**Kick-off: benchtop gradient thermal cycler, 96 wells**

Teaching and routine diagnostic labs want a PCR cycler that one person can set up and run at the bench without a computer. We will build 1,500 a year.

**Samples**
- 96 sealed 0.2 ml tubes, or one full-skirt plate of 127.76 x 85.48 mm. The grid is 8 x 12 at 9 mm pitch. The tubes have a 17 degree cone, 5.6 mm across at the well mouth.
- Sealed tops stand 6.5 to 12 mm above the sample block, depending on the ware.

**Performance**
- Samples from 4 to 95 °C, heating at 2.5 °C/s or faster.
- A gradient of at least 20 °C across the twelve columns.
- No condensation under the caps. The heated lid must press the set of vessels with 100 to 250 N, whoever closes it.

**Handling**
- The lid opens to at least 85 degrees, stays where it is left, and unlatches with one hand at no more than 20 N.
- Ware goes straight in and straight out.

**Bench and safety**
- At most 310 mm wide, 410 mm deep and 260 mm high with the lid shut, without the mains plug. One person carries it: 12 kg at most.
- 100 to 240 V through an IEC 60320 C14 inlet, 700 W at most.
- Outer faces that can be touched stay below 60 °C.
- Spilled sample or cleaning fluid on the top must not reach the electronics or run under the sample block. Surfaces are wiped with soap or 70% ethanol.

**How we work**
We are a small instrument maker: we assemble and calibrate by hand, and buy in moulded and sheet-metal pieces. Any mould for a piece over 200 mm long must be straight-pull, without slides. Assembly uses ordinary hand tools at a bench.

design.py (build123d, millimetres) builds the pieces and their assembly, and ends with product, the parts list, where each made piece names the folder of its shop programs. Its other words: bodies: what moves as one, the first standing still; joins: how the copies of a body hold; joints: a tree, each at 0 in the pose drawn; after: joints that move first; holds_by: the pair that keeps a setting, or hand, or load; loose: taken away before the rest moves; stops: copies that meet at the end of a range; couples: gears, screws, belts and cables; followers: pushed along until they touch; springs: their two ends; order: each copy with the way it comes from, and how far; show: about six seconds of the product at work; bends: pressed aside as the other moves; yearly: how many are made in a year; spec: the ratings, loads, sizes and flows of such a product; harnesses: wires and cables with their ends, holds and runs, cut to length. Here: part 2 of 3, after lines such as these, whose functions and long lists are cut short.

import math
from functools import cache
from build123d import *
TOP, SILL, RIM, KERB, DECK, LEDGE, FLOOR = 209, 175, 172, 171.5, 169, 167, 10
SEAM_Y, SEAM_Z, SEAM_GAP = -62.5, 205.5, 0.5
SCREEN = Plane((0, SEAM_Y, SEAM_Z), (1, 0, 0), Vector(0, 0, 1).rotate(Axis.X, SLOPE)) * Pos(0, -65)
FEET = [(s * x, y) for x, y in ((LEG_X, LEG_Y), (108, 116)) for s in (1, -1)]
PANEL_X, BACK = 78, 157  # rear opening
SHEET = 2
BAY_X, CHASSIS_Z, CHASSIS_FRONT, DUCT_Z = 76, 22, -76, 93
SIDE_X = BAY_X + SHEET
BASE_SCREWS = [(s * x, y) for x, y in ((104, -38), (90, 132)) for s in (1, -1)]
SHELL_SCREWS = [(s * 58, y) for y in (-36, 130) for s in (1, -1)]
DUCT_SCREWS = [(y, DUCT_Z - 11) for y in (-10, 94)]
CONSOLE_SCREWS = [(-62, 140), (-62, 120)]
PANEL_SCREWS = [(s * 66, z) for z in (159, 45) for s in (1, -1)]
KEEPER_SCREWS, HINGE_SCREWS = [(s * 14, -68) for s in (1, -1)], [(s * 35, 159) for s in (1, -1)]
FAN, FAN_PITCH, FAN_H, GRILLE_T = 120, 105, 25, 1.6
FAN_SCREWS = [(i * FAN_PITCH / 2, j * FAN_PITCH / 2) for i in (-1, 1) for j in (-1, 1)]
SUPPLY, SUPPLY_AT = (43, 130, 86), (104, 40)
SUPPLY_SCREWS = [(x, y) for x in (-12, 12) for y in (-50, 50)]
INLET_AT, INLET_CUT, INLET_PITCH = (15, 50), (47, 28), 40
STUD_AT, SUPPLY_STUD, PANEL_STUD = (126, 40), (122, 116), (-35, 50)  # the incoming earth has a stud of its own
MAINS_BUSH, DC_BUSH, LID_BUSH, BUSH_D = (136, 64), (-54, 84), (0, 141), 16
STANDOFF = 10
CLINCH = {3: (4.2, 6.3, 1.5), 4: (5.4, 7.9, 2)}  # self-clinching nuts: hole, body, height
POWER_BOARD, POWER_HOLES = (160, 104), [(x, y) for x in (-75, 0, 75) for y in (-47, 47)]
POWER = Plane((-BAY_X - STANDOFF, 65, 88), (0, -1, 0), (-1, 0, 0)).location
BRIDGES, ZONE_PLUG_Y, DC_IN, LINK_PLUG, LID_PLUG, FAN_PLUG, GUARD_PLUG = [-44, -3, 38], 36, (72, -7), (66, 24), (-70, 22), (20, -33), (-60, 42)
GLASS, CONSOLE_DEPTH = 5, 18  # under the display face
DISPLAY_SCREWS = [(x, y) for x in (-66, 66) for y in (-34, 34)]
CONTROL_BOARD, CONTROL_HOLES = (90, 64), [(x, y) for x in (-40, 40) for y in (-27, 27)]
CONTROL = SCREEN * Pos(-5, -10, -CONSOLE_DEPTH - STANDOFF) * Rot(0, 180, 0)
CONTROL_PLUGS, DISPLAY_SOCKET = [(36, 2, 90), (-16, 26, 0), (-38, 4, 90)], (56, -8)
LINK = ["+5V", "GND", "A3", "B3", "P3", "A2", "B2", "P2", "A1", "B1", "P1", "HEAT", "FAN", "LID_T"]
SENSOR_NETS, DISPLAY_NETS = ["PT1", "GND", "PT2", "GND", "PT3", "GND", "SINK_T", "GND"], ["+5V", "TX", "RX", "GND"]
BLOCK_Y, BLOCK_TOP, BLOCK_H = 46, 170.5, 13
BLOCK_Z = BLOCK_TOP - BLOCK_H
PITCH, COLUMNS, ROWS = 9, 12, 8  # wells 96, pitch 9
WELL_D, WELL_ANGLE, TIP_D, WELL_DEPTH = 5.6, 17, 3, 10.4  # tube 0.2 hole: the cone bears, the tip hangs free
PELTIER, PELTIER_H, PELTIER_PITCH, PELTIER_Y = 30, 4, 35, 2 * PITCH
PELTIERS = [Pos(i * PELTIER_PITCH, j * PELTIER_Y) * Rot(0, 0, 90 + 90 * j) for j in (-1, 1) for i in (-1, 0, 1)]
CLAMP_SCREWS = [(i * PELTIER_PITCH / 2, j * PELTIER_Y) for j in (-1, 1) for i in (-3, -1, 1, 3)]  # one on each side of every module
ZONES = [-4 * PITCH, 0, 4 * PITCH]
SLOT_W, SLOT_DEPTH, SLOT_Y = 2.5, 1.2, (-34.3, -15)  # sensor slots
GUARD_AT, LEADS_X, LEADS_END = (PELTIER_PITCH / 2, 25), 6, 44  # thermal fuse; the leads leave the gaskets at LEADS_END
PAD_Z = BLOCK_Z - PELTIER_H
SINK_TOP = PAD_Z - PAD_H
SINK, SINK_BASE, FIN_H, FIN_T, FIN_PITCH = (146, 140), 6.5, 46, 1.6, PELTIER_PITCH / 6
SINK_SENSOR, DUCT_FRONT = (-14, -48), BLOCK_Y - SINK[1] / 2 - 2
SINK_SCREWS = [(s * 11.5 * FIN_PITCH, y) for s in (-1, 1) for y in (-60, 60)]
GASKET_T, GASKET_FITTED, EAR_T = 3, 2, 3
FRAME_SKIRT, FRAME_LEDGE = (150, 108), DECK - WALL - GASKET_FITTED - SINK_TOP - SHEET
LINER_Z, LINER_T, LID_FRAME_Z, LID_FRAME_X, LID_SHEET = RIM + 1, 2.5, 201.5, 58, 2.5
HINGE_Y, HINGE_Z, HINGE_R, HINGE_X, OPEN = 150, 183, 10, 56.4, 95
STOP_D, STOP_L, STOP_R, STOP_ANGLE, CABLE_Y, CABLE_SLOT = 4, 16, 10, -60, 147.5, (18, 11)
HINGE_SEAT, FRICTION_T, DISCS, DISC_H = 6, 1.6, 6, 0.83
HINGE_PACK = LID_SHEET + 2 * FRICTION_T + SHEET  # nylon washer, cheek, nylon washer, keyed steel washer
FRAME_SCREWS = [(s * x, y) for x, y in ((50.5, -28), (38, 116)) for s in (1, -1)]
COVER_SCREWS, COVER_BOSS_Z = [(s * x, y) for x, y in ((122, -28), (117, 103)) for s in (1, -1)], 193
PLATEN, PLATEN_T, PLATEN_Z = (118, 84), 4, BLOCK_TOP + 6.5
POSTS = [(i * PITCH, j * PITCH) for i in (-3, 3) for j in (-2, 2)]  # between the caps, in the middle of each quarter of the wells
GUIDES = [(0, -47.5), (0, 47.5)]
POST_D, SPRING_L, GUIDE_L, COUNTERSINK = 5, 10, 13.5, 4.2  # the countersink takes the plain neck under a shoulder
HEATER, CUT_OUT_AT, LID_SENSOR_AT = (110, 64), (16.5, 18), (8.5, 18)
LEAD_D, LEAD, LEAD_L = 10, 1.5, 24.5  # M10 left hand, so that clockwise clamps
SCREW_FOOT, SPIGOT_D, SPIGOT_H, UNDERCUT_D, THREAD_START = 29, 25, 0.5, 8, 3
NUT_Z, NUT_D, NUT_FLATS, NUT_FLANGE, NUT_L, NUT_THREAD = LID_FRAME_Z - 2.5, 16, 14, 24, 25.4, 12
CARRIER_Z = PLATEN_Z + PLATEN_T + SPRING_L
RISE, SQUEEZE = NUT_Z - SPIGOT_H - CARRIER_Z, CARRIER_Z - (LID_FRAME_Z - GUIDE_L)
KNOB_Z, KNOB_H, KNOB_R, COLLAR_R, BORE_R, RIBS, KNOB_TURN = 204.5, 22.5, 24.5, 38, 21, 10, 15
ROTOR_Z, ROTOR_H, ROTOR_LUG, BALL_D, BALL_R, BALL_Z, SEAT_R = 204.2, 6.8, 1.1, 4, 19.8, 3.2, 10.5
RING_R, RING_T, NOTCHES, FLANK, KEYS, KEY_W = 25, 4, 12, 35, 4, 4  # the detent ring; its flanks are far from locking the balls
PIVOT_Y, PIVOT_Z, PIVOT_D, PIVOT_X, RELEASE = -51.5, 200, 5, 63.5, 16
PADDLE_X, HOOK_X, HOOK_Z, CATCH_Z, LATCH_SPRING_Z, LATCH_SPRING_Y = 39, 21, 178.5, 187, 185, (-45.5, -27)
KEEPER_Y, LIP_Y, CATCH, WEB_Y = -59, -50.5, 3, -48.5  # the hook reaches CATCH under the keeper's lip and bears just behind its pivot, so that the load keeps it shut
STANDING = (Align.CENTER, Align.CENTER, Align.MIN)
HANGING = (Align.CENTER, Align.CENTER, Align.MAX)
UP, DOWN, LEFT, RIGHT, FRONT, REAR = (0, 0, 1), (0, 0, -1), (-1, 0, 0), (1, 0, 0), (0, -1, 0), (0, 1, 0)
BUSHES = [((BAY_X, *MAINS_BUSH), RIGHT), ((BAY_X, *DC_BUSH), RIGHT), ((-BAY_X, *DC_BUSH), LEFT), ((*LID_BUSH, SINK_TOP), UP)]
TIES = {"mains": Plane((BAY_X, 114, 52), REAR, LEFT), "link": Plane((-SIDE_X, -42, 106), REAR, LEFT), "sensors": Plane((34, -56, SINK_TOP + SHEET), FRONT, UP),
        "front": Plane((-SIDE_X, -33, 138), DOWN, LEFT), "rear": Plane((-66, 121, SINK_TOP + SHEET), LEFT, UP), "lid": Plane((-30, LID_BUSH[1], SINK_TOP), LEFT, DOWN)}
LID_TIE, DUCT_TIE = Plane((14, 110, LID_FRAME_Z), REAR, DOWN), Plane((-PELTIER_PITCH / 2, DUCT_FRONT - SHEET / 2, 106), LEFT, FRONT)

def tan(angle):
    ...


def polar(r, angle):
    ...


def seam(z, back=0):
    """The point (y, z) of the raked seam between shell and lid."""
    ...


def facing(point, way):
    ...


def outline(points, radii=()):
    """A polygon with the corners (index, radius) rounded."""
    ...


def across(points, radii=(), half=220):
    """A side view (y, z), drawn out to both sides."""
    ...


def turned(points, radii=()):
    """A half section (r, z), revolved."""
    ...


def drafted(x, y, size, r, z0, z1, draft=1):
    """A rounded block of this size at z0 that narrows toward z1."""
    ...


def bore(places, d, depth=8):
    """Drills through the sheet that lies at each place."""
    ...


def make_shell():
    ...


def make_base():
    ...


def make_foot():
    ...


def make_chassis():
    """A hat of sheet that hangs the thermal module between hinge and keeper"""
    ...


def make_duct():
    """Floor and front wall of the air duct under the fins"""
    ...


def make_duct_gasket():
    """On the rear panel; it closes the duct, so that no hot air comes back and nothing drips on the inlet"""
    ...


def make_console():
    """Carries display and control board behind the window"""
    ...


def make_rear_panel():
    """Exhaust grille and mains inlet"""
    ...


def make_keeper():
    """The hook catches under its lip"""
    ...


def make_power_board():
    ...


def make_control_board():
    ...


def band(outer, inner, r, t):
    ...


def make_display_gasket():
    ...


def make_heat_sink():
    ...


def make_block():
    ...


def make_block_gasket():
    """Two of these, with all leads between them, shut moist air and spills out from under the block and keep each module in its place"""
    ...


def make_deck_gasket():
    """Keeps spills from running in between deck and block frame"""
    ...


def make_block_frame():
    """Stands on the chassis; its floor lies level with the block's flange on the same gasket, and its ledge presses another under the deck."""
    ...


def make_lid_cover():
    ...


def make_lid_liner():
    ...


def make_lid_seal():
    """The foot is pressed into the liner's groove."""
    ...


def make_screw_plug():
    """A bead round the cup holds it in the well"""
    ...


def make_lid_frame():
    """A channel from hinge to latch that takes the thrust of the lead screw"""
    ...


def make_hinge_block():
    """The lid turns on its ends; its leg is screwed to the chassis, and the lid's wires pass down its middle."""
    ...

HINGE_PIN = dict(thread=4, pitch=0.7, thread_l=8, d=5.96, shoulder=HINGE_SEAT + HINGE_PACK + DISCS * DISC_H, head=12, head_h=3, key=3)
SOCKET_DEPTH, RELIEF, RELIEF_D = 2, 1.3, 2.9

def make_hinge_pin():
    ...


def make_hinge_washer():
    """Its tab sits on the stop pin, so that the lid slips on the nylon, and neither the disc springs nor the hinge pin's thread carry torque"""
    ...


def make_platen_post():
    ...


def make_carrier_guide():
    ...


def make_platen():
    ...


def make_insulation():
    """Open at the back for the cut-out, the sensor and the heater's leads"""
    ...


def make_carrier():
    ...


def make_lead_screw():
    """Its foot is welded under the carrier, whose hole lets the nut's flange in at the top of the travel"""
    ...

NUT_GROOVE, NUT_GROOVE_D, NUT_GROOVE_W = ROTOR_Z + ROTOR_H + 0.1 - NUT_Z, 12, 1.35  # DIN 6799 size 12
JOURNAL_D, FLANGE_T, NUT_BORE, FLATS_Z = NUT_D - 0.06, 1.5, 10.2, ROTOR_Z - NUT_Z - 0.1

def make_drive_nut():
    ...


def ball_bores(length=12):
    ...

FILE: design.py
def make_clutch_rotor():
    """Keyed to the nut; holds two sprung balls and carries the detent ring on two lugs"""
    r, web = BORE_R - 0.35, ROTOR_H - 3.6
    with BuildPart() as p:
        with BuildSketch():
            Circle(BORE_R + 2)
            Circle(r - 1, mode=Mode.SUBTRACT)
            Rectangle(20, 50, mode=Mode.INTERSECT)
        extrude(amount=ROTOR_LUG)
        add(turned([(0, 0), (SEAT_R - 0.2, 0), (SEAT_R, web), (r - 2.2, web), (r - 2, 0), (r, 0), (r - 0.1, ROTOR_H), (0, ROTOR_H)]))
        add(drafted(0, 0, (2 * r - 2, 7.2), 0.5, ROTOR_H - 1, 0))
        with BuildSketch():
            Circle(NUT_D / 2 + 0.05)
            Rectangle(20, NUT_FLATS + 0.1, mode=Mode.INTERSECT)
        extrude(amount=ROTOR_H, mode=Mode.SUBTRACT)
        add(ball_bores(), mode=Mode.SUBTRACT)
    return p.part


def make_detent_ring():
    """Hardened, and keyed in the knob; it keeps the balls in the rotor, and they click through its notches"""
    with BuildPart() as p:
        with BuildSketch():
            Circle(RING_R)
            Circle(BORE_R, mode=Mode.SUBTRACT)
            with PolarLocations(BALL_R + BALL_D / 2 * math.hypot(1, tan(FLANK)), NOTCHES, -KNOB_TURN):
                add(outline([(0, 0), (-3 * tan(FLANK), 3), (-3 * tan(FLANK), -3)], [(0, 1.5)]), mode=Mode.SUBTRACT)
            with PolarLocations(RING_R, KEYS):
                Rectangle(3.4, KEY_W + 0.2, mode=Mode.SUBTRACT)
        extrude(amount=RING_T)
    return p.part


def make_knob():
    """Knob and collar."""
    r, top, shoulder = KNOB_R, KNOB_H, ROTOR_Z + ROTOR_LUG + RING_T + 0.2 - KNOB_Z
    with BuildPart() as rib:
        add(drafted(0, 0, (3.8, 5), 1.5, 8, top - 2.8, 1.5))
        fillet(rib.edges().group_by(Axis.Z)[-1], 1.2)
    with BuildPart() as p:
        add(turned([(0, top), (r - 0.5, top), (r, 8.5), (COLLAR_R - 0.1, 6.5), (COLLAR_R, 1.5), (COLLAR_R + 3, 1.5), (COLLAR_R + 3, 0), (COLLAR_R - 2.3, 0), (COLLAR_R - 2.4, 4.3),
                    (RING_R + 2.3, 5.6), (RING_R + 2.2, 0), (RING_R + 0.25, 0), (RING_R + 0.15, shoulder), (BORE_R, shoulder), (BORE_R - 0.3, top - 2.5), (9, top - 2.5), (8.85, 9.5),
                    (NUT_FLATS / 2 + 0.2, 9.5), (NUT_FLATS / 2 + 0.07, top - 2.5), (0, top - 2.5)], [(1, 2), (2, 2.5), (3, 1.2)]))
        with PolarLocations(r - 1.2, RIBS, 90):
            add(rib.part)
        with PolarLocations(RING_R, KEYS):
            add(drafted(0, 0, (2.8, KEY_W), 0.3, shoulder + 0.5, 0, 0.6))
    return p.part


def paddle_side():
    """Side view of plate, web and hook; the hook has a ramp below and a lead-in above."""
    tip, back = LIP_Y - CATCH, LATCH_SPRING_Y[0]
    return [(-60.3, 204), (-60.3, 205.7), (-50, 208.2), (-38, 210), (-36, 209.9), (-36, 207.6), (back, 206.1), (back, HOOK_Z), (WEB_Y - 0.8, HOOK_Z + 0.1),
            (tip, CATCH_Z - 1), (tip, CATCH_Z - 0.7), (tip + 0.6, CATCH_Z - 0.15), (WEB_Y, CATCH_Z - 0.1), (WEB_Y, 203.7)]


def make_paddle():
    """Lifting the rear edge swings the hook back from under the keeper."""
    with BuildPart() as p:
        add(across(paddle_side(), [(1, 0.8), (2, 40), (6, 1), (12, 0.5)], PADDLE_X + 1))
        for s in (1, -1):
            cheek = Pos(s * (PADDLE_X - 1.4), WEB_Y + 0.5) * Rot(-90, 0, 0) * drafted(0, -PIVOT_Z, (3.6, 40), 0.3, 0, -9)
            add(cheek & across([(WEB_Y + 0.5, 205), (PIVOT_Y - 3.5, 205), (PIVOT_Y - 4.5, PIVOT_Z), seam(191.5, SEAM_GAP + 2.8), (WEB_Y + 0.5, 191)]))
            add(Pos(s * (HOOK_X + 20), -44) * Rot(-90, 0, 0) * drafted(0, -170, (40.5, 41), 3, -12, 0), mode=Mode.SUBTRACT)
        with BuildSketch(Plane.XY.offset(HOOK_Z - 1)):
            add(outline([(-PADDLE_X + 0.3, -62), (PADDLE_X - 0.3, -62), (PADDLE_X + 0.1, -36), (-PADDLE_X - 0.1, -36)], [(2, 2), (3, 2)]))
        extrude(amount=40, mode=Mode.INTERSECT)
        with Locations(facing((0, LATCH_SPRING_Y[0] - 1, LATCH_SPRING_Z), REAR)):
            add(turned([(1.6, 0), (3, 0), (2.7, 4), (1.8, 4)]))
        bore([facing((0, PIVOT_Y, PIVOT_Z), RIGHT)], PIVOT_D + 0.2, 100)
    return p.part


PIVOT_GROOVE, PIVOT_GROOVE_D, PIVOT_GROOVE_W = LID_FRAME_X + LID_SHEET + 0.1, 3.2, 0.7  # DIN 6799 size 3.2


def make_latch_pin():
    r, groove, beyond = PIVOT_D / 2, PIVOT_GROOVE_D / 2, PIVOT_GROOVE + PIVOT_GROOVE_W
    half = [(r, PIVOT_GROOVE), (groove, PIVOT_GROOVE), (groove, beyond), (r, beyond), (r, PIVOT_X - 0.3), (r - 0.3, PIVOT_X), (0, PIVOT_X)]
    return turned([(r, -z) for r, z in half[::-1]] + half)


CLUTCH_WIRE, CLUTCH_COIL = 0.55, 3.9
BALL_SEAT = BALL_R - math.sqrt((BALL_D / 2) ** 2 - (CLUTCH_COIL / 2 - CLUTCH_WIRE) ** 2)  # the ball nests in the end coil of its spring
SPRINGS = {  # wire, outside, active coils, free length, fitted length
    "Platen spring": (1.3, 9.3, 2, 10.5, SPRING_L),
    "Latch spring": (0.7, 8, 8, 32, LATCH_SPRING_Y[1] - LATCH_SPRING_Y[0]),
    "Clutch spring": (CLUTCH_WIRE, CLUTCH_COIL, 7, 11.1, BALL_SEAT - SEAT_R)}


def ring(d, inner, h):
    with BuildPart() as p:
        Cylinder(d / 2, h, align=STANDING)
        Cylinder(inner / 2, h, align=STANDING, mode=Mode.SUBTRACT)
    return p.part


def make_spring(name):
    wire, outer, _, _, fitted = SPRINGS[name]
    return ring(outer, outer - 2 * wire, fitted)


# ---------------------------------------------------------------- bought parts
def make_screw(d, length, head, height, point=0.3):
    with BuildPart() as p:
        add(turned([(0, -length), (d / 2 - min(point, 0.4 * d), -length), (d / 2, point - length), (d / 2, 0), (head / 2, 0), (head / 2, height * 0.45), (head * 0.3, height), (0, height)]))
        with Locations((0, 0, height)):
            Box(d * 0.9, d * 0.2, height, mode=Mode.SUBTRACT)
            Box(d * 0.2, d * 0.9, height, mode=Mode.SUBTRACT)
    return p.part


def make_cap_screw(d, length, head):
    with BuildPart() as p:
        add(turned([(0, -length), (d / 2, -length), (d / 2, 0), (head / 2, 0), (head / 2, d), (0, d)]))
        with BuildSketch(Plane.XY.offset(d)):
            RegularPolygon(1.25, 6, major_radius=False)
        extrude(amount=-1.6, mode=Mode.SUBTRACT)
    return p.part


def make_rod(d, length):
    with BuildPart() as p:
        Cylinder(d / 2, length, align=STANDING)
    return p.part


def make_nut(d, flats, height):
    with BuildPart() as p:
        with BuildSketch():
            RegularPolygon(flats / 2, 6, major_radius=False)
            Circle(d / 2, mode=Mode.SUBTRACT)
        extrude(amount=height)
    return p.part


def make_clinch_nut(d):
    hole, body, height = CLINCH[d]
    return turned([(d / 2, -0.9), (hole / 2, -0.9), (hole / 2, 0), (body / 2, 0), (body / 2, height), (d / 2, height)])


def make_e_clip(groove, d, t):
    with BuildPart() as p:
        add(ring(d, groove, t))
        with Locations((0, d / 2)):
            Box(groove * 0.85, d, 3 * t, mode=Mode.SUBTRACT)
    return p.part


def make_ball():
    with BuildPart() as p:
        Sphere(BALL_D / 2)
    return p.part


def make_slab(*size):
    with BuildPart() as p:
        Box(*size, align=STANDING)
    return p.part


def make_bush():
    return turned([(6, -2), (BUSH_D / 2 + 2, -2), (BUSH_D / 2 + 2, 0), (BUSH_D / 2, 0), (BUSH_D / 2, SHEET), (BUSH_D / 2 + 2, SHEET), (BUSH_D / 2 + 2, SHEET + 2), (6, SHEET + 2)])


def make_fan():
    with BuildPart() as p:
        with BuildSketch():
            RectangleRounded(FAN, FAN, 6)
            Circle(FAN / 2 - 2, mode=Mode.SUBTRACT)
            Circle(21)
            with GridLocations(FAN_PITCH, FAN_PITCH, 2, 2):
                Circle(2.15, mode=Mode.SUBTRACT)
        extrude(amount=-FAN_H)
        with Locations((0, 0, -1.5)), PolarLocations(39.5, 4):
            Box(39, 4, 3)
        with Locations((0, 0, -14)), PolarLocations(37, 7):
            Box(37, 24, 1.2, rotation=(35, 0, 0))
    return p.part


def make_fan_guard():
    with BuildPart() as p:
        with BuildSketch():
            for r in range(FAN // 2 - 2, 5, -6):
                Circle(r + GRILLE_T / 2)
                Circle(r - GRILLE_T / 2, mode=Mode.SUBTRACT)
            for angle in (45, -45):
                Rectangle(FAN_PITCH * math.sqrt(2), 2 * GRILLE_T, rotation=angle)
            with Locations(*FAN_SCREWS):
                Circle(4.2)
                Circle(2.3, mode=Mode.SUBTRACT)
        extrude(amount=GRILLE_T)
    return p.part


def leads(x, y0, y1, z, d, pitch):
    """The two leads of a part under the block, as far as the gaskets hold them."""
    with Locations((x, (y0 + y1) / 2, z)), GridLocations(pitch, 0, 2, 1):
        Cylinder(d / 2, abs(y1 - y0), rotation=(90, 0, 0))


def make_peltier():
    with BuildPart() as p:
        Box(PELTIER, PELTIER, PELTIER_H, align=STANDING)
        leads(LEADS_X, 0, PELTIER_Y - LEADS_END, PELTIER_H / 2, 1.6, 3)
    return p.part


def make_thermal_fuse():
    with BuildPart() as p:
        Box(4.1, 5.2, 2, align=HANGING)
        leads(0, 0, LEADS_END - GUARD_AT[1], -1.5, 0.8, 2)
    return p.part


def make_block_sensor():
    """Potted in its slot; its leads step down beside the module to the joint of the gaskets."""
    (heel, tip), z = SLOT_Y, -PELTIER_H / 2
    return across([(tip, 0.1), (tip, SLOT_DEPTH), (heel, SLOT_DEPTH), (heel, z + 0.4), (-LEADS_END, z + 0.4), (-LEADS_END, z - 0.4), (heel + 0.8, z - 0.4), (heel + 0.8, 0.1)], half=1.1)


def make_lid_heater():
    with BuildPart() as p:
        Box(*HEATER, 0.5, align=STANDING)
        bore([Pos(place) for place in POSTS], 12)
    return p.part


def make_supply():
    with BuildPart() as p:
        Box(*SUPPLY, align=STANDING)
        bore([facing((SUPPLY[0] / 2, -20, SUPPLY[2] / 2), RIGHT)], 58, 3)  # mouth of its own fan
        with Locations((0, SUPPLY[1] / 2, 55), (0, -SUPPLY[1] / 2, 45)):
            Box(14, 20, 34)
        bore([Pos(place) for place in SUPPLY_SCREWS], 3, 12)
    return p.part


def make_display():
    """The glass lies at z = 0."""
    with BuildPart() as p:
        Box(165, 100, 9, align=HANGING)
        with Locations(*DISPLAY_SCREWS):
            Cylinder(3.5, CONSOLE_DEPTH - GLASS, align=HANGING)
        with Locations((*DISPLAY_SOCKET, -9)):
            Box(6, 12.5, 7, align=HANGING)
        bore([Pos(x, y, GLASS - CONSOLE_DEPTH) for x, y in DISPLAY_SCREWS], 3, 12)
    return p.part


# The inlet's switch, at off; depths count from the rocker's pivot
ROCKER_X, ROCKER_SOLE, ROCKER_BAY, ROCK = 15.5, 3, (11, 18), 22
PLUNGER_D, PLUNGER_SEAT, PLUNGER_HEEL, PLUNGER_NOSE, PLUNGER_BORE_L = 3, 2, 9, 12.5, 10  # the spring lies from seat to heel; the nose counts to its centre
ROCKER_WIRE, ROCKER_COIL = 0.4, 2.8
BLADE, BLADE_TILT, BLADE_PLAY, CONTACT_Y = (5, 14, 0.8), 15, 0.2, 6  # the blade tips so far to each side, and the contacts open 3 mm
CRADLE = (polar(PLUNGER_NOSE, ROCK / 2 + BLADE_TILT)[0] + PLUNGER_D / 2 + BLADE[2]) / math.cos(math.radians(BLADE_TILT))
SWITCH = Plane((INLET_AT[0] + ROCKER_X, BACK + SHEET + 1, INLET_AT[1]), RIGHT, REAR).location


def in_sleeve(depth):
    """On the axis of the rocker's plunger."""
    return Rot(180 - ROCK / 2, 0, 0) * Pos(0, 0, depth)


def switch_room():
    half, ridge, end, floor = ROCKER_BAY[1] / 2, ROCKER_SOLE * tan(ROCK / 2), BLADE[1] / 2 + BLADE_PLAY, -CRADLE - 3
    bay = [(half, 3), (half, -ROCKER_SOLE), (ridge, -ROCKER_SOLE), (-half, -ROCKER_SOLE - (half + ridge) * tan(ROCK)), (-half, 3)]
    well = [(1, floor), (CONTACT_Y, floor), *((y, -CRADLE - y * tan(BLADE_TILT)) for y in (CONTACT_Y, end)), (end, 0)]
    return across(bay, half=ROCKER_BAY[0] / 2) + across([(0, -CRADLE), *well, *((-y, z) for y, z in well[::-1])], half=BLADE[0] / 2 + BLADE_PLAY)


def make_inlet():
    """IEC 60320 C14, with a 5 x 20 fuse drawer and a switch; the panel's face lies at z = 0."""
    with BuildPart() as p:
        Box(*INLET_CUT, 22, align=HANGING)
        with BuildSketch():
            RectangleRounded(57, 50, 6)
        extrude(amount=3)
        with BuildSketch(Plane.XY.offset(3)):
            add(outline([(-2, -12), (-2, 12), (-14, 12), (-19, 7), (-19, -7), (-14, -12)]))
            with Locations((-8, 7), (-8, -7), (-12, 0)):
                Rectangle(4, 2, mode=Mode.SUBTRACT)
        extrude(amount=-14, mode=Mode.SUBTRACT)
        with Locations((4, 0, 3)):
            Box(8, 26, 1.5)
        with Locations((ROCKER_X, 0, 1)):
            add(switch_room(), mode=Mode.SUBTRACT)
            Cylinder(1, 12, rotation=(0, 90, 0))
        bore([Pos(0, s * INLET_PITCH / 2) for s in (1, -1)], 3.4)
    return p.part


def make_rocker():
    with BuildPart() as p:
        add(across([(-7.5, -ROCKER_SOLE), (7.5, -ROCKER_SOLE), (7.8, 3), (0, 4), (-7.5, 6.5)], half=5.3))
        with Locations(in_sleeve(PLUNGER_SEAT)):
            Cylinder(PLUNGER_D / 2 + 0.9, PLUNGER_BORE_L, align=STANDING)
            Cylinder(PLUNGER_D / 2 + 0.1, PLUNGER_BORE_L, align=STANDING, mode=Mode.SUBTRACT)
        Cylinder(1.05, 12, rotation=(0, 90, 0), mode=Mode.SUBTRACT)
    return p.part


def make_rocker_plunger():
    """Its greased nose rides along the blade and tips it as it passes over the cradle: the click"""
    with BuildPart() as p:
        Cylinder(PLUNGER_D / 2, PLUNGER_NOSE - PLUNGER_HEEL, align=HANGING)
        Sphere(PLUNGER_D / 2)
    return p.part


def make_rocker_spring():
    return ring(ROCKER_COIL, ROCKER_COIL - 2 * ROCKER_WIRE, PLUNGER_HEEL - PLUNGER_SEAT)


def make_pcr_plate():
    """Low-profile, with a full skirt on the SBS footprint; z = 0 lies at the mouths of the block's wells."""
    top, tip = PLATEN_Z - BLOCK_TOP, WELL_D / 2 - 9.6 * tan(WELL_ANGLE / 2)
    with BuildPart() as p:
        with Locations((0, 0, -10.6)):
            add(band((127.76, 85.48), (125.36, 83.08), 3.2, top + 9.6))
        with BuildSketch(Plane.XY.offset(top)):
            RectangleRounded(127.76, 85.48, 3.2)
            with GridLocations(PITCH, PITCH, COLUMNS, ROWS):
                Circle(2.7, mode=Mode.SUBTRACT)
        extrude(amount=-1)
        with GridLocations(PITCH, PITCH, COLUMNS, ROWS):
            add(turned([(0, -9.6), (tip, -9.6), (3, 1.35), (3, top - 1), (2.7, top - 1), (2.7, 1.35), (tip - 0.25, -9.3), (0, -9.3)]))
    return p.part


if __name__ == "__main__":
    m3, long_m3, tapper = make_screw(3, 6, 5.6, 2.4), make_screw(3, 8, 5.6, 2.4), make_screw(3.5, 13, 6.6, 2.9, 2.8)
    m4 = {length: make_screw(4, length, 8, 3.1) for length in (8, 10, 12, 35)}
    cover_screw, cap_screw, short_cap_screw = make_screw(2.9, 13, 5.5, 2.4, 2.3), make_cap_screw(3, 20, 5.5), make_cap_screw(3, 6, 5.5)
    foot, plug, post, guide, hinge_pin = make_foot(), make_screw_plug(), make_platen_post(), make_carrier_guide(), make_hinge_pin()
    clinch, small_clinch, standoff, stud, nut = make_clinch_nut(4), make_clinch_nut(3), ring(4.2, 3, STANDOFF), make_rod(4, 10), make_nut(4, 7, 3.2)
    ball, dowel, clip, foot_washer, toothed = make_ball(), make_rod(STOP_D, STOP_L), make_e_clip(3.2, 7, 0.6), ring(9, 4.3, 0.8), ring(8, 4.3, 0.5)
    washer, disc, hinge_spring = ring(12, 6.4, FRICTION_T), ring(8, 3.2, 0.5), ring(12.5, 6.2, DISC_H)
    peltier, sensor, block_gasket, hinge_washer = make_peltier(), make_block_sensor(), make_block_gasket(), make_hinge_washer()
    platen_spring, clutch_spring, bush = make_spring("Platen spring"), make_spring("Clutch spring"), make_bush()
    axis = lambda z: Pos(0, BLOCK_Y, z)
    knob = lambda z: axis(z) * Rot(0, 0, KNOB_TURN)
    sides = ((1, RIGHT), (-1, LEFT))
    hinge = lambda out: [facing((s * (HINGE_X + out), HINGE_Y, HINGE_Z), way) for s, way in sides]
    inlet = Plane((INLET_AT[0], BACK + SHEET, INLET_AT[1]), RIGHT, REAR).location
    earths = [facing((BAY_X, *STUD_AT), RIGHT), facing((PANEL_STUD[0], BACK + SHEET, PANEL_STUD[1]), FRONT), facing((BAY_X, *SUPPLY_STUD), RIGHT)]
    heated, chassis_top, guard_z = PLATEN_Z + PLATEN_T + 0.5, SINK_TOP + SHEET, DUCT_Z - SHEET - FAN_H - GRILLE_T
    assembly = Compound(children=[
        Pos() * make_chassis(),  # Chassis-1
        Pos() * make_shell(),  # Shell-1
        Pos() * make_base(),  # Base-1
        *[Pos(place) * foot for place in FEET],  # Foot
        *[Pos(x, y, FLOOR - 3.8) * foot_washer for x, y in FEET],  # Foot washer
        *[facing((x, y, FLOOR - 3.8), DOWN) * tapper for x, y in FEET],  # Housing screw
        *[facing((x, y, SINK_TOP), DOWN) * tapper for x, y in SHELL_SCREWS],  # Housing screw
        Pos() * make_duct(),  # Duct-1
        axis(DUCT_Z - SHEET) * make_fan(),  # Fan-1
        axis(guard_z) * make_fan_guard(),  # Fan guard-1
        *[axis(guard_z) * facing((x, y, 0), DOWN) * m4[35] for x, y in FAN_SCREWS],  # Fan screw
        Pos() * make_keeper(),  # Keeper-1
        *[facing((x, y, SINK_TOP), DOWN) * clinch for x, y in KEEPER_SCREWS],  # Clinch nut
        *[facing((x, BACK - SHEET, z), FRONT) * clinch for x, z in HINGE_SCREWS],  # Clinch nut
        *[axis(DUCT_Z) * Pos(place) * clinch for place in FAN_SCREWS],  # Clinch nut
        *[Pos(x, y, CHASSIS_Z + SHEET) * small_clinch for x, y in BASE_SCREWS],  # Small clinch nut
        *[facing((x, BACK - SHEET, z), FRONT) * small_clinch for x, z in PANEL_SCREWS],  # Small clinch nut
        *[facing((s * (SIDE_X + SHEET), y, z), way) * small_clinch for s, way in sides for y, z in CONSOLE_SCREWS],  # Small clinch nut
        *[facing((-s * (BAY_X - SHEET), y, z), way) * small_clinch for s, way in sides for y, z in DUCT_SCREWS],  # Small clinch nut
        *[inlet * facing((0, s * INLET_PITCH / 2, -SHEET), DOWN) * small_clinch for s in (1, -1)],  # Small clinch nut
        *[POWER * Pos(x, y, -STANDOFF) * standoff for x, y in POWER_HOLES],  # Standoff
        *[CONTROL * Pos(x, y, -STANDOFF) * standoff for x, y in CONTROL_HOLES],  # Standoff
        *[place * stud for place in earths],  # Earth stud
        *[place * Pos(0, 0, SHEET + 1.5) * toothed for place in earths],  # Earth washer
        *[place * Pos(0, 0, SHEET + 2) * nut for place in earths],  # Earth nut
        *[facing(*place) * bush for place in BUSHES],  # Grommet
        Pos(*SUPPLY_AT, CHASSIS_Z + SHEET) * make_supply(),  # Supply-1
        POWER * make_power_board(),  # Power board-1
        Pos() * make_console(),  # Console-1
        CONTROL * make_control_board(),  # Control board-1
        SCREEN * Pos(0, 0, -GLASS) * make_display(),  # Display-1
        SCREEN * Pos(0, 0, -GLASS) * make_display_gasket(),  # Display gasket-1
        Plane.XZ.offset(-BACK - SHEET).location * make_rear_panel(),  # Rear panel-1
        Plane.XZ.offset(-BACK).location * make_duct_gasket(),  # Duct gasket-1
        inlet * make_inlet(),  # Inlet-1
        SWITCH * make_rocker(),  # Rocker-1
        SWITCH * in_sleeve(PLUNGER_SEAT) * make_rocker_spring(),  # Rocker spring-1
        SWITCH * in_sleeve(PLUNGER_NOSE) * make_rocker_plunger(),  # Rocker plunger-1
        SWITCH * Pos(0, 0, -CRADLE) * Rot(BLADE_TILT, 0, 0) * make_slab(*BLADE),  # Contact blade-1
        axis(SINK_TOP) * make_heat_sink(),  # Heat sink-1
        *[axis(PAD_Z) * place * peltier for place in PELTIERS],  # Peltier module
        axis(BLOCK_Z) * make_block(),  # Block-1
        *[axis(BLOCK_Z) * Pos(x, 0) * sensor for x in ZONES],  # Block sensor
        axis(BLOCK_Z) * Pos(GUARD_AT) * make_thermal_fuse(),  # Thermal fuse-1
        axis(PAD_Z) * Pos(SINK_SENSOR) * make_slab(12, 6, 3),  # Sink sensor-1
        *[axis(SINK_TOP - SINK_BASE - 0.5 * n) * Pos(place) * disc for n in (1, 2, 3) for place in CLAMP_SCREWS],  # Disc spring
        *[axis(SINK_TOP - SINK_BASE - 1.5) * facing((x, y, 0), DOWN) * cap_screw for x, y in CLAMP_SCREWS],  # Clamp screw
        *[axis(PAD_Z + (n + 0.5) * GASKET_FITTED - GASKET_T / 2) * block_gasket for n in (0, 1)],  # Block gasket
        axis(chassis_top) * make_block_frame(),  # Block frame-1
        axis(chassis_top + FRAME_LEDGE) * make_deck_gasket(),  # Deck gasket-1
        axis(BLOCK_TOP) * make_pcr_plate(),  # PCR plate-1
        Pos(0, HINGE_Y, HINGE_Z) * make_hinge_block(),  # Hinge block-1
        *[place * hinge_pin for place in hinge(-HINGE_SEAT)],  # Hinge pin
        *[place * washer for out in (0, FRICTION_T + LID_SHEET) for place in hinge(out)],  # Friction washer
        *[Plane.YZ.location * Pos(HINGE_Y, HINGE_Z, x) * hinge_washer for x in (HINGE_X + HINGE_PACK - SHEET, -HINGE_X - HINGE_PACK)],  # Hinge washer
        *[place * hinge_spring for n in range(DISCS) for place in hinge(HINGE_PACK + n * DISC_H)],  # Hinge spring
        *[Pos(0, *polar(STOP_R, STOP_ANGLE)) * place * dowel for place in hinge(-8)],  # Stop pin
        Pos() * make_lid_frame(),  # Lid frame-1
        Pos() * make_lid_cover(),  # Lid cover-1
        Pos() * make_lid_liner(),  # Lid liner-1
        axis(LINER_Z) * make_lid_seal(),  # Lid seal-1
        *[facing((x, y, COVER_BOSS_Z - LINER_T), DOWN) * cover_screw for x, y in COVER_SCREWS],  # Cover screw
        *[Pos(x, y, LINER_Z) * plug for x, y in FRAME_SCREWS + COVER_SCREWS],  # Screw plug
        axis(PLATEN_Z) * make_platen(),  # Platen-1
        axis(PLATEN_Z + PLATEN_T) * make_lid_heater(),  # Lid heater-1
        axis(heated) * make_insulation(),  # Insulation-1
        axis(heated) * Pos(CUT_OUT_AT) * make_slab(8, 20, 4),  # Cut-out-1
        axis(heated) * Pos(LID_SENSOR_AT) * make_slab(4, 12, 2),  # Lid sensor-1
        *[axis(PLATEN_Z + PLATEN_T) * Pos(place) * post for place in POSTS],  # Platen post
        *[axis(PLATEN_Z + PLATEN_T) * Pos(place) * platen_spring for place in POSTS],  # Platen spring
        axis(CARRIER_Z) * make_carrier(),  # Carrier-1
        axis(CARRIER_Z) * make_lead_screw(),  # Lead screw-1
        *[facing((x, y + BLOCK_Y, LID_FRAME_Z), DOWN) * guide for x, y in GUIDES],  # Carrier guide
        axis(NUT_Z) * make_drive_nut(),  # Drive nut-1
        axis(NUT_Z + FLANGE_T) * ring(NUT_FLANGE, NUT_D + 0.2, 1),  # Thrust washer-1
        axis(ROTOR_Z) * make_clutch_rotor(),  # Clutch rotor-1
        axis(NUT_Z + NUT_GROOVE) * make_e_clip(12, 23, 1.3),  # Rotor clip-1
        *[axis(ROTOR_Z + BALL_Z) * facing((s * SEAT_R, 0, 0), way) * clutch_spring for s, way in sides],  # Clutch spring
        *[axis(ROTOR_Z + BALL_Z) * Pos(s * BALL_R, 0) * ball for s in (1, -1)],  # Clutch ball
        knob(ROTOR_Z + ROTOR_LUG) * make_detent_ring(),  # Detent ring-1
        knob(KNOB_Z) * make_knob(),  # Knob-1
        Pos() * make_paddle(),  # Paddle-1
        facing((0, PIVOT_Y, PIVOT_Z), RIGHT) * make_latch_pin(),  # Latch pin-1
        *[facing((s * (PIVOT_GROOVE + 0.05), PIVOT_Y, PIVOT_Z), way) * clip for s, way in sides],  # Latch clip
        facing((0, LATCH_SPRING_Y[0], LATCH_SPRING_Z), REAR) * make_spring("Latch spring"),  # Latch spring-1
        *[axis(chassis_top + EAR_T) * Pos(place) * m4[12] for place in SINK_SCREWS],  # Screw M4
        *[Pos(x, y, chassis_top + SHEET) * m4[8] for x, y in KEEPER_SCREWS],  # Keeper screw
        *[facing((x, HINGE_Y + 11.5, z), REAR) * toothed for x, z in HINGE_SCREWS],  # Lock washer
        *[facing((x, HINGE_Y + 12, z), REAR) * m4[10] for x, z in HINGE_SCREWS],  # Hinge screw
        *[facing((s * SIDE_X, y, z), way) * m3 for s, way in sides for y, z in DUCT_SCREWS],  # Duct screw
        *[facing((SUPPLY_AT[0] + x, SUPPLY_AT[1] + y, CHASSIS_Z), DOWN) * m3 for x, y in SUPPLY_SCREWS],  # Supply screw
        *[POWER * Pos(x, y, 1.6) * m3 for x, y in POWER_HOLES],  # Board screw
        *[CONTROL * Pos(x, y, 1.6) * m3 for x, y in CONTROL_HOLES],  # Board screw
        *[SCREEN * facing((x, y, -CONSOLE_DEPTH - SHEET), DOWN) * m3 for x, y in DISPLAY_SCREWS],  # Display screw
        *[facing((-s * BAY_X, y, z), way) * short_cap_screw for s, way in sides for y, z in CONSOLE_SCREWS],  # Console screw
        *[facing((x, y, CHASSIS_Z - 3), DOWN) * long_m3 for x, y in BASE_SCREWS],  # Base screw
        *[facing((x, y, LID_FRAME_Z - LINER_T), DOWN) * m3 for x, y in FRAME_SCREWS],  # Liner screw

        *[inlet * Pos(0, s * INLET_PITCH / 2, 3) * long_m3 for s in (1, -1)],  # Inlet screw
        *[facing((x, BACK + SHEET, z), REAR) * m3 for x, z in PANEL_SCREWS],  # Panel screw
    ])


def copies(name, last, first=1):
    return [f"{name}-{i}" for i in range(first, last + 1)]


def made(name, material, finish, **more):
    return {name: {"folder": name.lower().replace(" ", "_"), "material": material, "finish": finish, **more}}


def put(names, way=UP, travel=30, **more):
    return {"put": [names] if isinstance(names, str) else names, "from": list(way), "travel": travel, **more}


def first(name):
    return {"put": [name]}


def paired(name, count=1, start=1, travel=20):
    """Like pieces that come from the right and from the left."""
    return [put(copies(name, start + count - 1, start), RIGHT, travel), put(copies(name, start + 2 * count - 1, start + count), LEFT, travel)]


def on_knob(x, y, z):
    return list((Pos(0, BLOCK_Y, z) * Rot(0, 0, KNOB_TURN) * Pos(x, y)).position)


def on_rocker(depth):
    return list((SWITCH * in_sleeve(depth)).position)


def thread(male, d, pitch, z0, z1):
    return [{"male": male, "d": d, "pitch": pitch, "from": [0, 0, z0], "to": [0, 0, z1]}]


def act(name, joint, start, finish, grip, at, by, curve, source="worked"):
    return {"act": name, "joint": joint, "from": start, "to": finish, "grip": f"{grip}-1", "at": list(at), "hold": "Base-1", "by": by, "curve": curve, "source": source}


def tie(plane, lift, on="Chassis-1", **more):
    return {"tie": on, "at": list(plane.origin + plane.z_dir * lift), "along": list(plane.x_dir), **more}


def end(on, by, at, out, row=RIGHT, **more):
    return {"on": on, "by": by, "at": list(at), "out": list(out), "row": list(row), **more}


def socket(board, ref, **more):
    return {"board": f"{board} board-1", "ref": f"J{ref}", **more}


def fork(*at, along=REAR):
    return {"at": list(at), "along": list(along)}


def straight(nets, start, finish, size, amps):
    """Pin to pin."""
    return [[net, f"{start}.{i}", f"{finish}.{i}", f"{size} {({'+5V': 'red', 'GND': 'black'}).get(net, 'white')}", amps if net in ("+5V", "GND") else 0.01] for i, net in enumerate(nets, 1)]


WHITE, GREY, LIGHT_GREY, HOUSING, GALVANISED = "#f2f2f1 plastic", "#87919a plastic", "#9aa3ab plastic", "PC-ABS V0", "galvanised steel DX51D"
STRONG = "structural steel S355"  # S355MC sheet
SPONGE = "foam"  # soft closed-cell silicone sponge, good to 200 C
NORMAL = Plane(SCREEN).z_dir
OUTWARD, INWARD = tuple(NORMAL), tuple(-NORMAL)
TURN = 360 / LEAD  # degrees of the knob for each millimetre of the carrier
ROCKER_AT, CRADLE_AT = list(SWITCH.position), list((SWITCH * Pos(0, 0, -CRADLE)).position)
INLET = f"mains inlet IEC 60320 C14 250 V 10 A with fuse 8 A and rocker switch 5 N (spring {ROCKER_WIRE} x {ROCKER_COIL}, 9 free, 2.1 N/mm)"

LEAD_Z, HEATER_Z = PAD_Z + PELTIER_H / 2, PLATEN_Z + PLATEN_T + 0.5
MODULE_LEADS = [(Pos(0, BLOCK_Y, LEAD_Z) * place * Pos(LEADS_X, PELTIER_Y - LEADS_END)).position for place in PELTIERS]
SUPPLY_END = lambda s, z: (SUPPLY_AT[0], SUPPLY_AT[1] + s * (SUPPLY[1] / 2 + 10), CHASSIS_Z + SHEET + z)

HARNESSES = [
    {"name": "Mains", "after": "Supply-1",
     "ends": {"inlet": end("Inlet-1", "spade 4.8", (INLET_AT[0], BACK + SHEET - 22, INLET_AT[1]), FRONT, pitch=10),
              "supply": end("Supply-1", "ferrule", SUPPLY_END(1, 55), REAR, UP, pitch=9.5), "earth": end("Earth stud-1", "ring M4", (SIDE_X, *STUD_AT), (0, 0.7, 0.7)),
              "panel": end("Earth stud-2", "ring M4", (PANEL_STUD[0], BACK, PANEL_STUD[1]), DOWN, FRONT), "bond": end("Earth stud-3", "ring M4", (SIDE_X, *SUPPLY_STUD), (0, 0.7, -0.7))},
     "holds": {"tie": tie(TIES["mains"], 2.6), "fork": fork(88, *MAINS_BUSH, along=RIGHT)},
     "runs": [["inlet", 135, [18, 92, 46], [55, 76, 46], "tie", 50, [66, 130, 60], [BAY_X, *MAINS_BUSH], "fork", 42, [102, 138, 74], "supply"], ["fork", 48, [94, 144, 54], "earth"],
              ["inlet", 120, [-5, 100, 42], [-30, 125, 28], "panel"], ["supply", 65, [98, 142, 92], "bond"]],
     "wires": [["L", "inlet.1", "supply.3", "0.75 mm2 brown", 6], ["N", "inlet.3", "supply.2", "0.75 mm2 blue", 6],
               ["PE", "inlet.2", "earth.1", "0.75 mm2 green-yellow"], ["PE", "bond.1", "supply.1", "0.75 mm2 green-yellow"], ["PE", "inlet.2", "panel.1", "0.75 mm2 green-yellow"]]},
    {"name": "24 V", "after": "Power board-1",
     "ends": {"supply": end("Supply-1", "ferrule", SUPPLY_END(-1, 45), FRONT, UP, pitch=9.5), "board": socket("Power", 1)}, "holds": {"tie": tie(DUCT_TIE, 5, "Duct-1")},
     "runs": [["supply", 148, [96, -54, 78], [BAY_X, *DC_BUSH], [50, -52, 88], "tie", 130, [-56, -50, 88], [-BAY_X, *DC_BUSH], [-94, -44, 82], "board"]],
     "wires": [["+24V", "supply.1", "board.1", "4 mm2 silicone red", 20], ["GND", "supply.2", "board.2", "4 mm2 silicone black", 20]]},
    {"name": "Fan", "after": "Power board-1",
     "ends": {"fan": end("Fan-1", "lead", (-54, BLOCK_Y - 36, DUCT_Z - SHEET - FAN_H), DOWN), "board": socket("Power", 4)},
     "runs": [{"via": ["fan", 65, [-60, 28, 54], "board"], "cover": "sleeve"}],
     "wires": [["AUX", "fan.1", "board.1", "AWG24 red", 0.3], ["FAN-", "fan.2", "board.2", "AWG24 black", 0.3]]},
    {"name": "Peltier", "after": "Power board-1",
     "ends": {**{f"module{i}": end(f"Peltier module-{i}", "lead", at, FRONT if i < 4 else REAR, pitch=3) for i, at in enumerate(MODULE_LEADS, 1)},
              **{f"zone{i}": socket("Power", 4 + i, keyed="by the length of its branch") for i in (1, 2, 3)},
              "fuse": end("Thermal fuse-1", "lead", (GUARD_AT[0], BLOCK_Y + LEADS_END, BLOCK_Z - 1.5), REAR, pitch=2), "guard": socket("Power", 8)},
     "holds": {"front": tie(TIES["front"], 3), "rear": tie(TIES["rear"], 3), "f": fork(-48, -24, 160, along=LEFT), "r": fork(-46, 117, 160, along=LEFT),
               **{f"fork{i}": fork(-116, (POWER * Pos(x, 0)).position.Y - 6, 136) for i, x in enumerate(BRIDGES, 1)}},
     "runs": [["f", 55, [-74, -28, 159], "front", 85, [-92, -30, 126], [-112, -12, 134], "fork3", 43, "fork2", 43, "fork1", 75, [-108, 122, 148], "rear", 23, "r"],
              *([f"module{i}", length, "f" if i < 4 else "r"] for i, length in enumerate((42, 72, 106, 34, 64, 98), 1)), *([f"fork{i}", 22, f"zone{i}"] for i in (1, 2, 3)),
              ["fuse", 84, "r"], ["fork1", 33, "guard"]],
     "wires": [[f"T{net}{i}", f"zone{i}.{pin}", f"module{i + row}.{lead}", f"AWG20 silicone {'red' if lead == 1 else 'black'}", 5.5]
               for i in (1, 2, 3) for pin, (net, row, lead) in enumerate((("A", 0, 1), ("M", 0, 2), ("M", 3, 1), ("B", 3, 2)), 1)]
     + [["SAFE", "guard.1", "fuse.1", "AWG26 PTFE white", 0.02], ["GND", "guard.2", "fuse.2", "AWG26 PTFE blue", 0.02]]},
    {"name": "Display", "after": "Control board-1",
     "ends": {"display": end("Display-1", "JST XH 4", (SCREEN * Pos(*DISPLAY_SOCKET, -GLASS - 16)).position, INWARD, Plane(SCREEN).y_dir), "board": socket("Control", 3)},
     "runs": [["display", 70, list((SCREEN * Pos(48, -7, -54)).position), "board"]],
     "wires": straight(DISPLAY_NETS, "board", "display", "AWG26", 0.6)},
    {"name": "Link", "after": "@console",
     "ends": {"control": socket("Control", 1), "power": socket("Power", 2)}, "holds": {"tie": tie(TIES["link"], 2.4)},
     "runs": [{"via": ["control", 120, [-50, -98, 112], [-78, -88, 100], [-86, -64, 103], "tie", 75, [-104, -26, 110], [-114, -8, 112], "power"], "cover": "braid"}],
     "wires": straight(LINK, "control", "power", "AWG26", 0.7)},
    {"name": "Sensors", "after": "@console",
     "ends": {**{f"s{i}": end(f"Block sensor-{i}", "lead", (x, BLOCK_Y - LEADS_END, LEAD_Z), FRONT, pitch=1) for i, x in enumerate(ZONES, 1)},
              "s4": end("Sink sensor-1", "lead", (SINK_SENSOR[0], BLOCK_Y + SINK_SENSOR[1] - 3, LEAD_Z), FRONT, pitch=1), "board": socket("Control", 2)},
     "holds": {"tie": tie(TIES["sensors"], 1.5), "fork": fork(30, -42, 156, along=FRONT)},
     "runs": [["fork", 16, "tie", 80, [34, -78, 155], [30, -82, 136], "board"], *([f"s{i}", length, "fork"] for i, length in enumerate((90, 60, 50, 60), 1))],
     "wires": [[net, f"board.{pin + 1}", f"s{pin // 2 + 1}.{pin % 2 + 1}", f"AWG28 PTFE {'black' if pin % 2 else 'white'}", 0.001] for pin, net in enumerate(SENSOR_NETS)]},
    {"name": "Lid", "after": "Friction washer-1",
     "ends": {"heater": end("Lid heater-1", "lead", (27, BLOCK_Y + 30, HEATER_Z + 0.9), REAR, pitch=2), "cut-out": end("Cut-out-1", "lead", (CUT_OUT_AT[0], BLOCK_Y + CUT_OUT_AT[1] + 10, HEATER_Z + 2), REAR, pitch=3),
              "sensor": end("Lid sensor-1", "lead", (LID_SENSOR_AT[0], BLOCK_Y + LID_SENSOR_AT[1] + 6, HEATER_Z + 1.5), REAR, pitch=1.5), "board": socket("Power", 3, after="@lid")},
     "holds": {"fork": fork(22, BLOCK_Y + 43, HEATER_Z + 4), "lid": tie(LID_TIE, 2, "Lid frame-1"), "chassis": tie(TIES["lid"], 2, after="@lid")},
     "runs": [["heater", 16, "fork"], ["cut-out", 17, "fork"], ["sensor", 26, "fork"],
              {"via": ["fork", 34, [22, 99, 191], "lid", 115, [2, 136, 189], [0, CABLE_Y, 176], [*LID_BUSH, SINK_TOP], [-12, LID_BUSH[1], 142], "chassis", 70, [-52, 138, 126], "board"], "cover": "sleeve"}],
     "wires": [["LID+", "board.1", "cut-out.1", "AWG22 silicone red", 3.3], ["LID_CUT", "cut-out.2", "heater.1", "AWG22 silicone red", 3.3],
               ["LID-", "heater.2", "board.4", "AWG22 silicone black", 3.3], ["LID_T", "sensor.1", "board.2", "AWG26 PTFE white", 0.001],
               ["GND", "sensor.2", "board.3", "AWG26 PTFE blue", 0.001]]}]

LOOSE, TIGHT = -RISE * TURN, SQUEEZE * TURN
CLICK, SLIP = 320, 420  # on this plate the clutch slips after so many degrees, at so many N mm: about 210 N
RIB, PADDLE_EDGE, PLATE_EDGE = on_knob(KNOB_R, 0, KNOB_Z + 15), (0, -36.5, 208.5), (63.9, BLOCK_Y, PLATEN_Z - 3)
SCREW_LOAD = [*copies("Platen spring", 4), ["Drive nut-1", "Lead screw-1"], ["Drive nut-1", "Thrust washer-1"]]
HINGE_LOAD = [[f"Friction washer-{i}", "Lid frame-1"] for i in (1, 2, 3, 4)] + copies("Hinge spring", 2 * DISCS)
ACTS = [
    act("switch on", "power", 0, ROCK, "Rocker", (ROCKER_AT[0], ROCKER_AT[1] + 6, ROCKER_AT[2] + 6), ["Rocker spring-1", ["Rocker plunger-1", "Contact blade-1"]],
        [[0, 5], [8, 4.5], [ROCK / 2, 1.5], [14, -1], [ROCK, -1.7]]),
    act("back the knob off", "clamp", CLICK, LOOSE, "Knob", RIB, SCREW_LOAD, [[CLICK, 320], [0, 85], [-10, 10], [LOOSE, 10]]),
    act("lid latch", "latch", 0, RELEASE, "Paddle", PADDLE_EDGE, ["Latch spring-1"], [[0, 11], [RELEASE, 13]]),
    act("raise the lid", "lid", 0, OPEN, "Paddle", (0, -37.5, 207.4), HINGE_LOAD, [[0, 18], [45, 16], [OPEN, 11]]),
    act("plate in nest", "load", 40, 0, "PCR plate", PLATE_EDGE, [["PCR plate-1", "Block-1"]], [[40, -0.2], [1, -0.2], [0, 3]]),
    act("shut the lid", "lid", OPEN, 0, "Lid cover", (60, -45, TOP), HINGE_LOAD, [[OPEN, 12], [45, 7], [2.5, 5], [1, 23], [0.3, 11], [0, 13]]),
    act("screw the heated lid down", "clamp", LOOSE, CLICK, "Knob", RIB, SCREW_LOAD, [[LOOSE, 10], [0, 10], [10, 120], [CLICK, SLIP]]),
    act("turn on until the clutch clicks", "slip", 0, 360 // NOTCHES, "Knob", RIB, [*copies("Clutch spring", 2), ["Clutch ball-1", "Detent ring-1"], ["Clutch ball-2", "Detent ring-1"]],
        [[0, 0], [1, SLIP], [6, 60], [24, 60], [29, -200], [30, 0]]),
    act("take the plate out", "load", 0, 40, "PCR plate", PLATE_EDGE, [["PCR plate-1", "Block-1"], "suction"], [[0, 6], [1, 0.2], [40, 0.2]], "usual")]

product = {
    "name": "Gradient thermal cycler, 96 wells",
    "yearly": 1500,
    "pieces": {
        **made("Shell", HOUSING, WHITE), **made("Base", HOUSING, GREY), **made("Foot", "rubber NBR", "#8a939b rubber"),
        **made("Chassis", GALVANISED, "zinc steel"), **made("Duct", GALVANISED, "zinc steel"), **made("Console", GALVANISED, "zinc steel"),
        **made("Rear panel", "steel DC01", "light grey paint"), **made("Keeper", STRONG, "zinc steel"),
        **made("Power board", "FR4", "green plastic"), **made("Control board", "FR4", "green plastic"),
        **made("Heat sink", "aluminium 6063-T6", "aluminium"), **made("Block", "aluminium 6061-T6", "#3d2b25 anodised aluminium"),
        **made("Duct gasket", SPONGE, "black rubber"), **made("Block frame", "PPS-GF40", GREY),
        **made("Display gasket", SPONGE, "black rubber"), **made("Block gasket", SPONGE, "black rubber"), **made("Deck gasket", SPONGE, "black rubber"),
        **made("Hinge block", "aluminium 6063-T6", "#f2f2f1 paint"), **made("Hinge pin", "stainless steel 303", "stainless steel", threads=thread(True, 4, 0.7, -RELIEF, -HINGE_PIN["thread_l"])),
        **made("Lid frame", STRONG, "zinc steel"), **made("Lid cover", HOUSING, WHITE), **made("Lid liner", "PC V0", WHITE),
        **made("Lid seal", "silicone", "black rubber", flexible=True), **made("Screw plug", "silicone", "black rubber"),
        **made("Platen", "aluminium 6061-T6", "aluminium"), **made("Insulation", SPONGE, "#b5523a rubber"),
        **made("Platen post", "cold-heading steel C10C", "zinc steel", threads=thread(True, 3, 0.5, 0, 0.3 - PLATEN_T)),
        **made("Carrier guide", "cold-heading steel C10C", "zinc steel", threads=thread(True, 3, 0.5, 0, 0.3 - PLATEN_T)),
        **made("Carrier", STRONG, "zinc steel"), **made("Lead screw", "mild steel S235", "zinc steel", threads=thread(True, LEAD_D, LEAD, THREAD_START, LEAD_L)),
        **made("Drive nut", "brass C360", "brass", threads=thread(False, LEAD_D, LEAD, 0, NUT_THREAD)), **made("Clutch rotor", "acetal (POM)", "white plastic"),
        **made("Knob", "PC-ABS", LIGHT_GREY),
        **made("Detent ring", "steel C45", "blackened steel"), **made("Paddle", "PBT-GF30", LIGHT_GREY), **made("Latch pin", "stainless steel 303", "stainless steel"),
        **{name: made(name, "spring steel", "steel")[name] for name in SPRINGS}, **made("Hinge washer", STRONG, "zinc steel"),
        "Fan": {"bought": "fan 120 x 25, 24 V 7 W", "finish": "black plastic", "grams": 170},
        "Fan guard": {"bought": "wire finger guard for a 120 fan", "finish": "chrome", "material": "steel", "grams": 45},
        "Supply": {"bought": "enclosed power supply 100-240 V to 24 V 600 W with built-in fan", "finish": "aluminium", "grams": 700,
                   "threads": [{"male": False, "d": 3, "pitch": 0.5, "from": [x, y, 0], "to": [x, y, 6]} for x, y in SUPPLY_SCREWS]},
        "Display": {"bought": "7 inch 800 x 480 serial touch display 5 V 3 W", "finish": "#5c79ad plastic", "grams": 260,
                    "threads": [{"male": False, "d": 3, "pitch": 0.5, "from": [x, y, GLASS - CONSOLE_DEPTH], "to": [x, y, GLASS + 6 - CONSOLE_DEPTH]} for x, y in DISPLAY_SCREWS]},
        "Inlet": {"bought": INLET, "finish": "black plastic", "grams": 35}, "Rocker": {"bought": INLET, "finish": "red plastic", "grams": 2},
        "Rocker spring": {"bought": INLET, "finish": "steel", "material": "spring steel", "grams": 0.08},
        "Rocker plunger": {"bought": INLET, "finish": "white plastic", "material": "PA6 V0", "grams": 0.04},
        "Contact blade": {"bought": INLET, "finish": "silver", "material": "brass C260", "grams": 0.5},
        "Peltier module": {"bought": "sealed Peltier module 30 x 30 x 4, 12 V 66 W", "finish": "white ceramic", "material": "alumina", "grams": 15},
        "Block sensor": {"bought": "Pt1000 temperature sensor", "finish": "white ceramic", "grams": 0.5},
        "Sink sensor": {"bought": "NTC temperature sensor 10k", "finish": "black plastic", "grams": 0.5},
        "Lid sensor": {"bought": "NTC temperature sensor 100k", "finish": "black plastic", "grams": 0.5},
        "Lid heater": {"bought": "polyimide foil heater 24 V 80 W", "finish": "#c8801e plastic", "material": "polyimide", "grams": 6},
        "Cut-out": {"bought": "bimetal thermal cut-out 130 C 5 A", "finish": "steel", "grams": 3},
        "Thermal fuse": {"bought": "radial thermal fuse 133 C 1 A", "finish": "white ceramic", "grams": 0.3},  # it cuts off all three bridges
        "PCR plate": {"bought": "PCR plate 96 x 0.2 ml, low profile", "finish": "#e4e8ea plastic", "material": "PP medical", "grams": 25},
        "Grommet": {"bought": "rubber grommet 16 x 12", "finish": "black rubber", "material": "rubber", "grams": 2},
        "Thrust washer": {"bought": "PTFE-faced thrust washer 16 x 24 x 1", "finish": "bronze", "grams": 2},
        "Hinge spring": {"bought": "disc spring DIN 2093 12.5 x 6.2 x 0.7, 1.0 free", "finish": "blackened steel", "material": "spring steel", "grams": 0.5},  # six in series: 510 N
        **{name: {"bought": "toothed lock washer DIN 6797 M4", "finish": "zinc steel", "material": "spring steel", "grams": 0.2} for name in ("Earth washer", "Lock washer")},
        "Disc spring": {"bought": "disc spring DIN 2093 8 x 3.2 x 0.5", "finish": "blackened steel", "material": "spring steel", "grams": 0.2},  # three nested: 1,000 N a screw, 1.5 MPa on the modules
        **{name: {"bought": size} for name, size in {
            "Housing screw": "TAPPING 3.5x13", "Cover screw": "TAPPING 2.9x13", "Fan screw": "ISO7045 M4x35", "Clamp screw": "ISO4762 M3x20", "Screw M4": "ISO7045 M4x12",
            "Keeper screw": "ISO7045 M4x8", "Hinge screw": "ISO7045 M4x10", "Base screw": "ISO7045 M3x8", "Inlet screw": "ISO7045 M3x8", "Console screw": "ISO4762 M3x6",
            "Foot washer": "ISO7089 M4", "Clinch nut": "CLINCH M4", "Small clinch nut": "CLINCH M3", "Standoff": "STANDOFF M3x10", "Earth stud": "STUD M4x10", "Earth nut": "ISO4032 M4",
            "Friction washer": "NYLON M6", "Stop pin": f"ISO2338 {STOP_D}x{STOP_L}", "Clutch ball": "BALL 4", "Rotor clip": "DIN6799 12", "Latch clip": "DIN6799 3.2"}.items()},
        **{f"{place} screw": {"bought": "ISO7045 M3x6"} for place in ("Duct", "Supply", "Board", "Display", "Liner", "Panel")}},
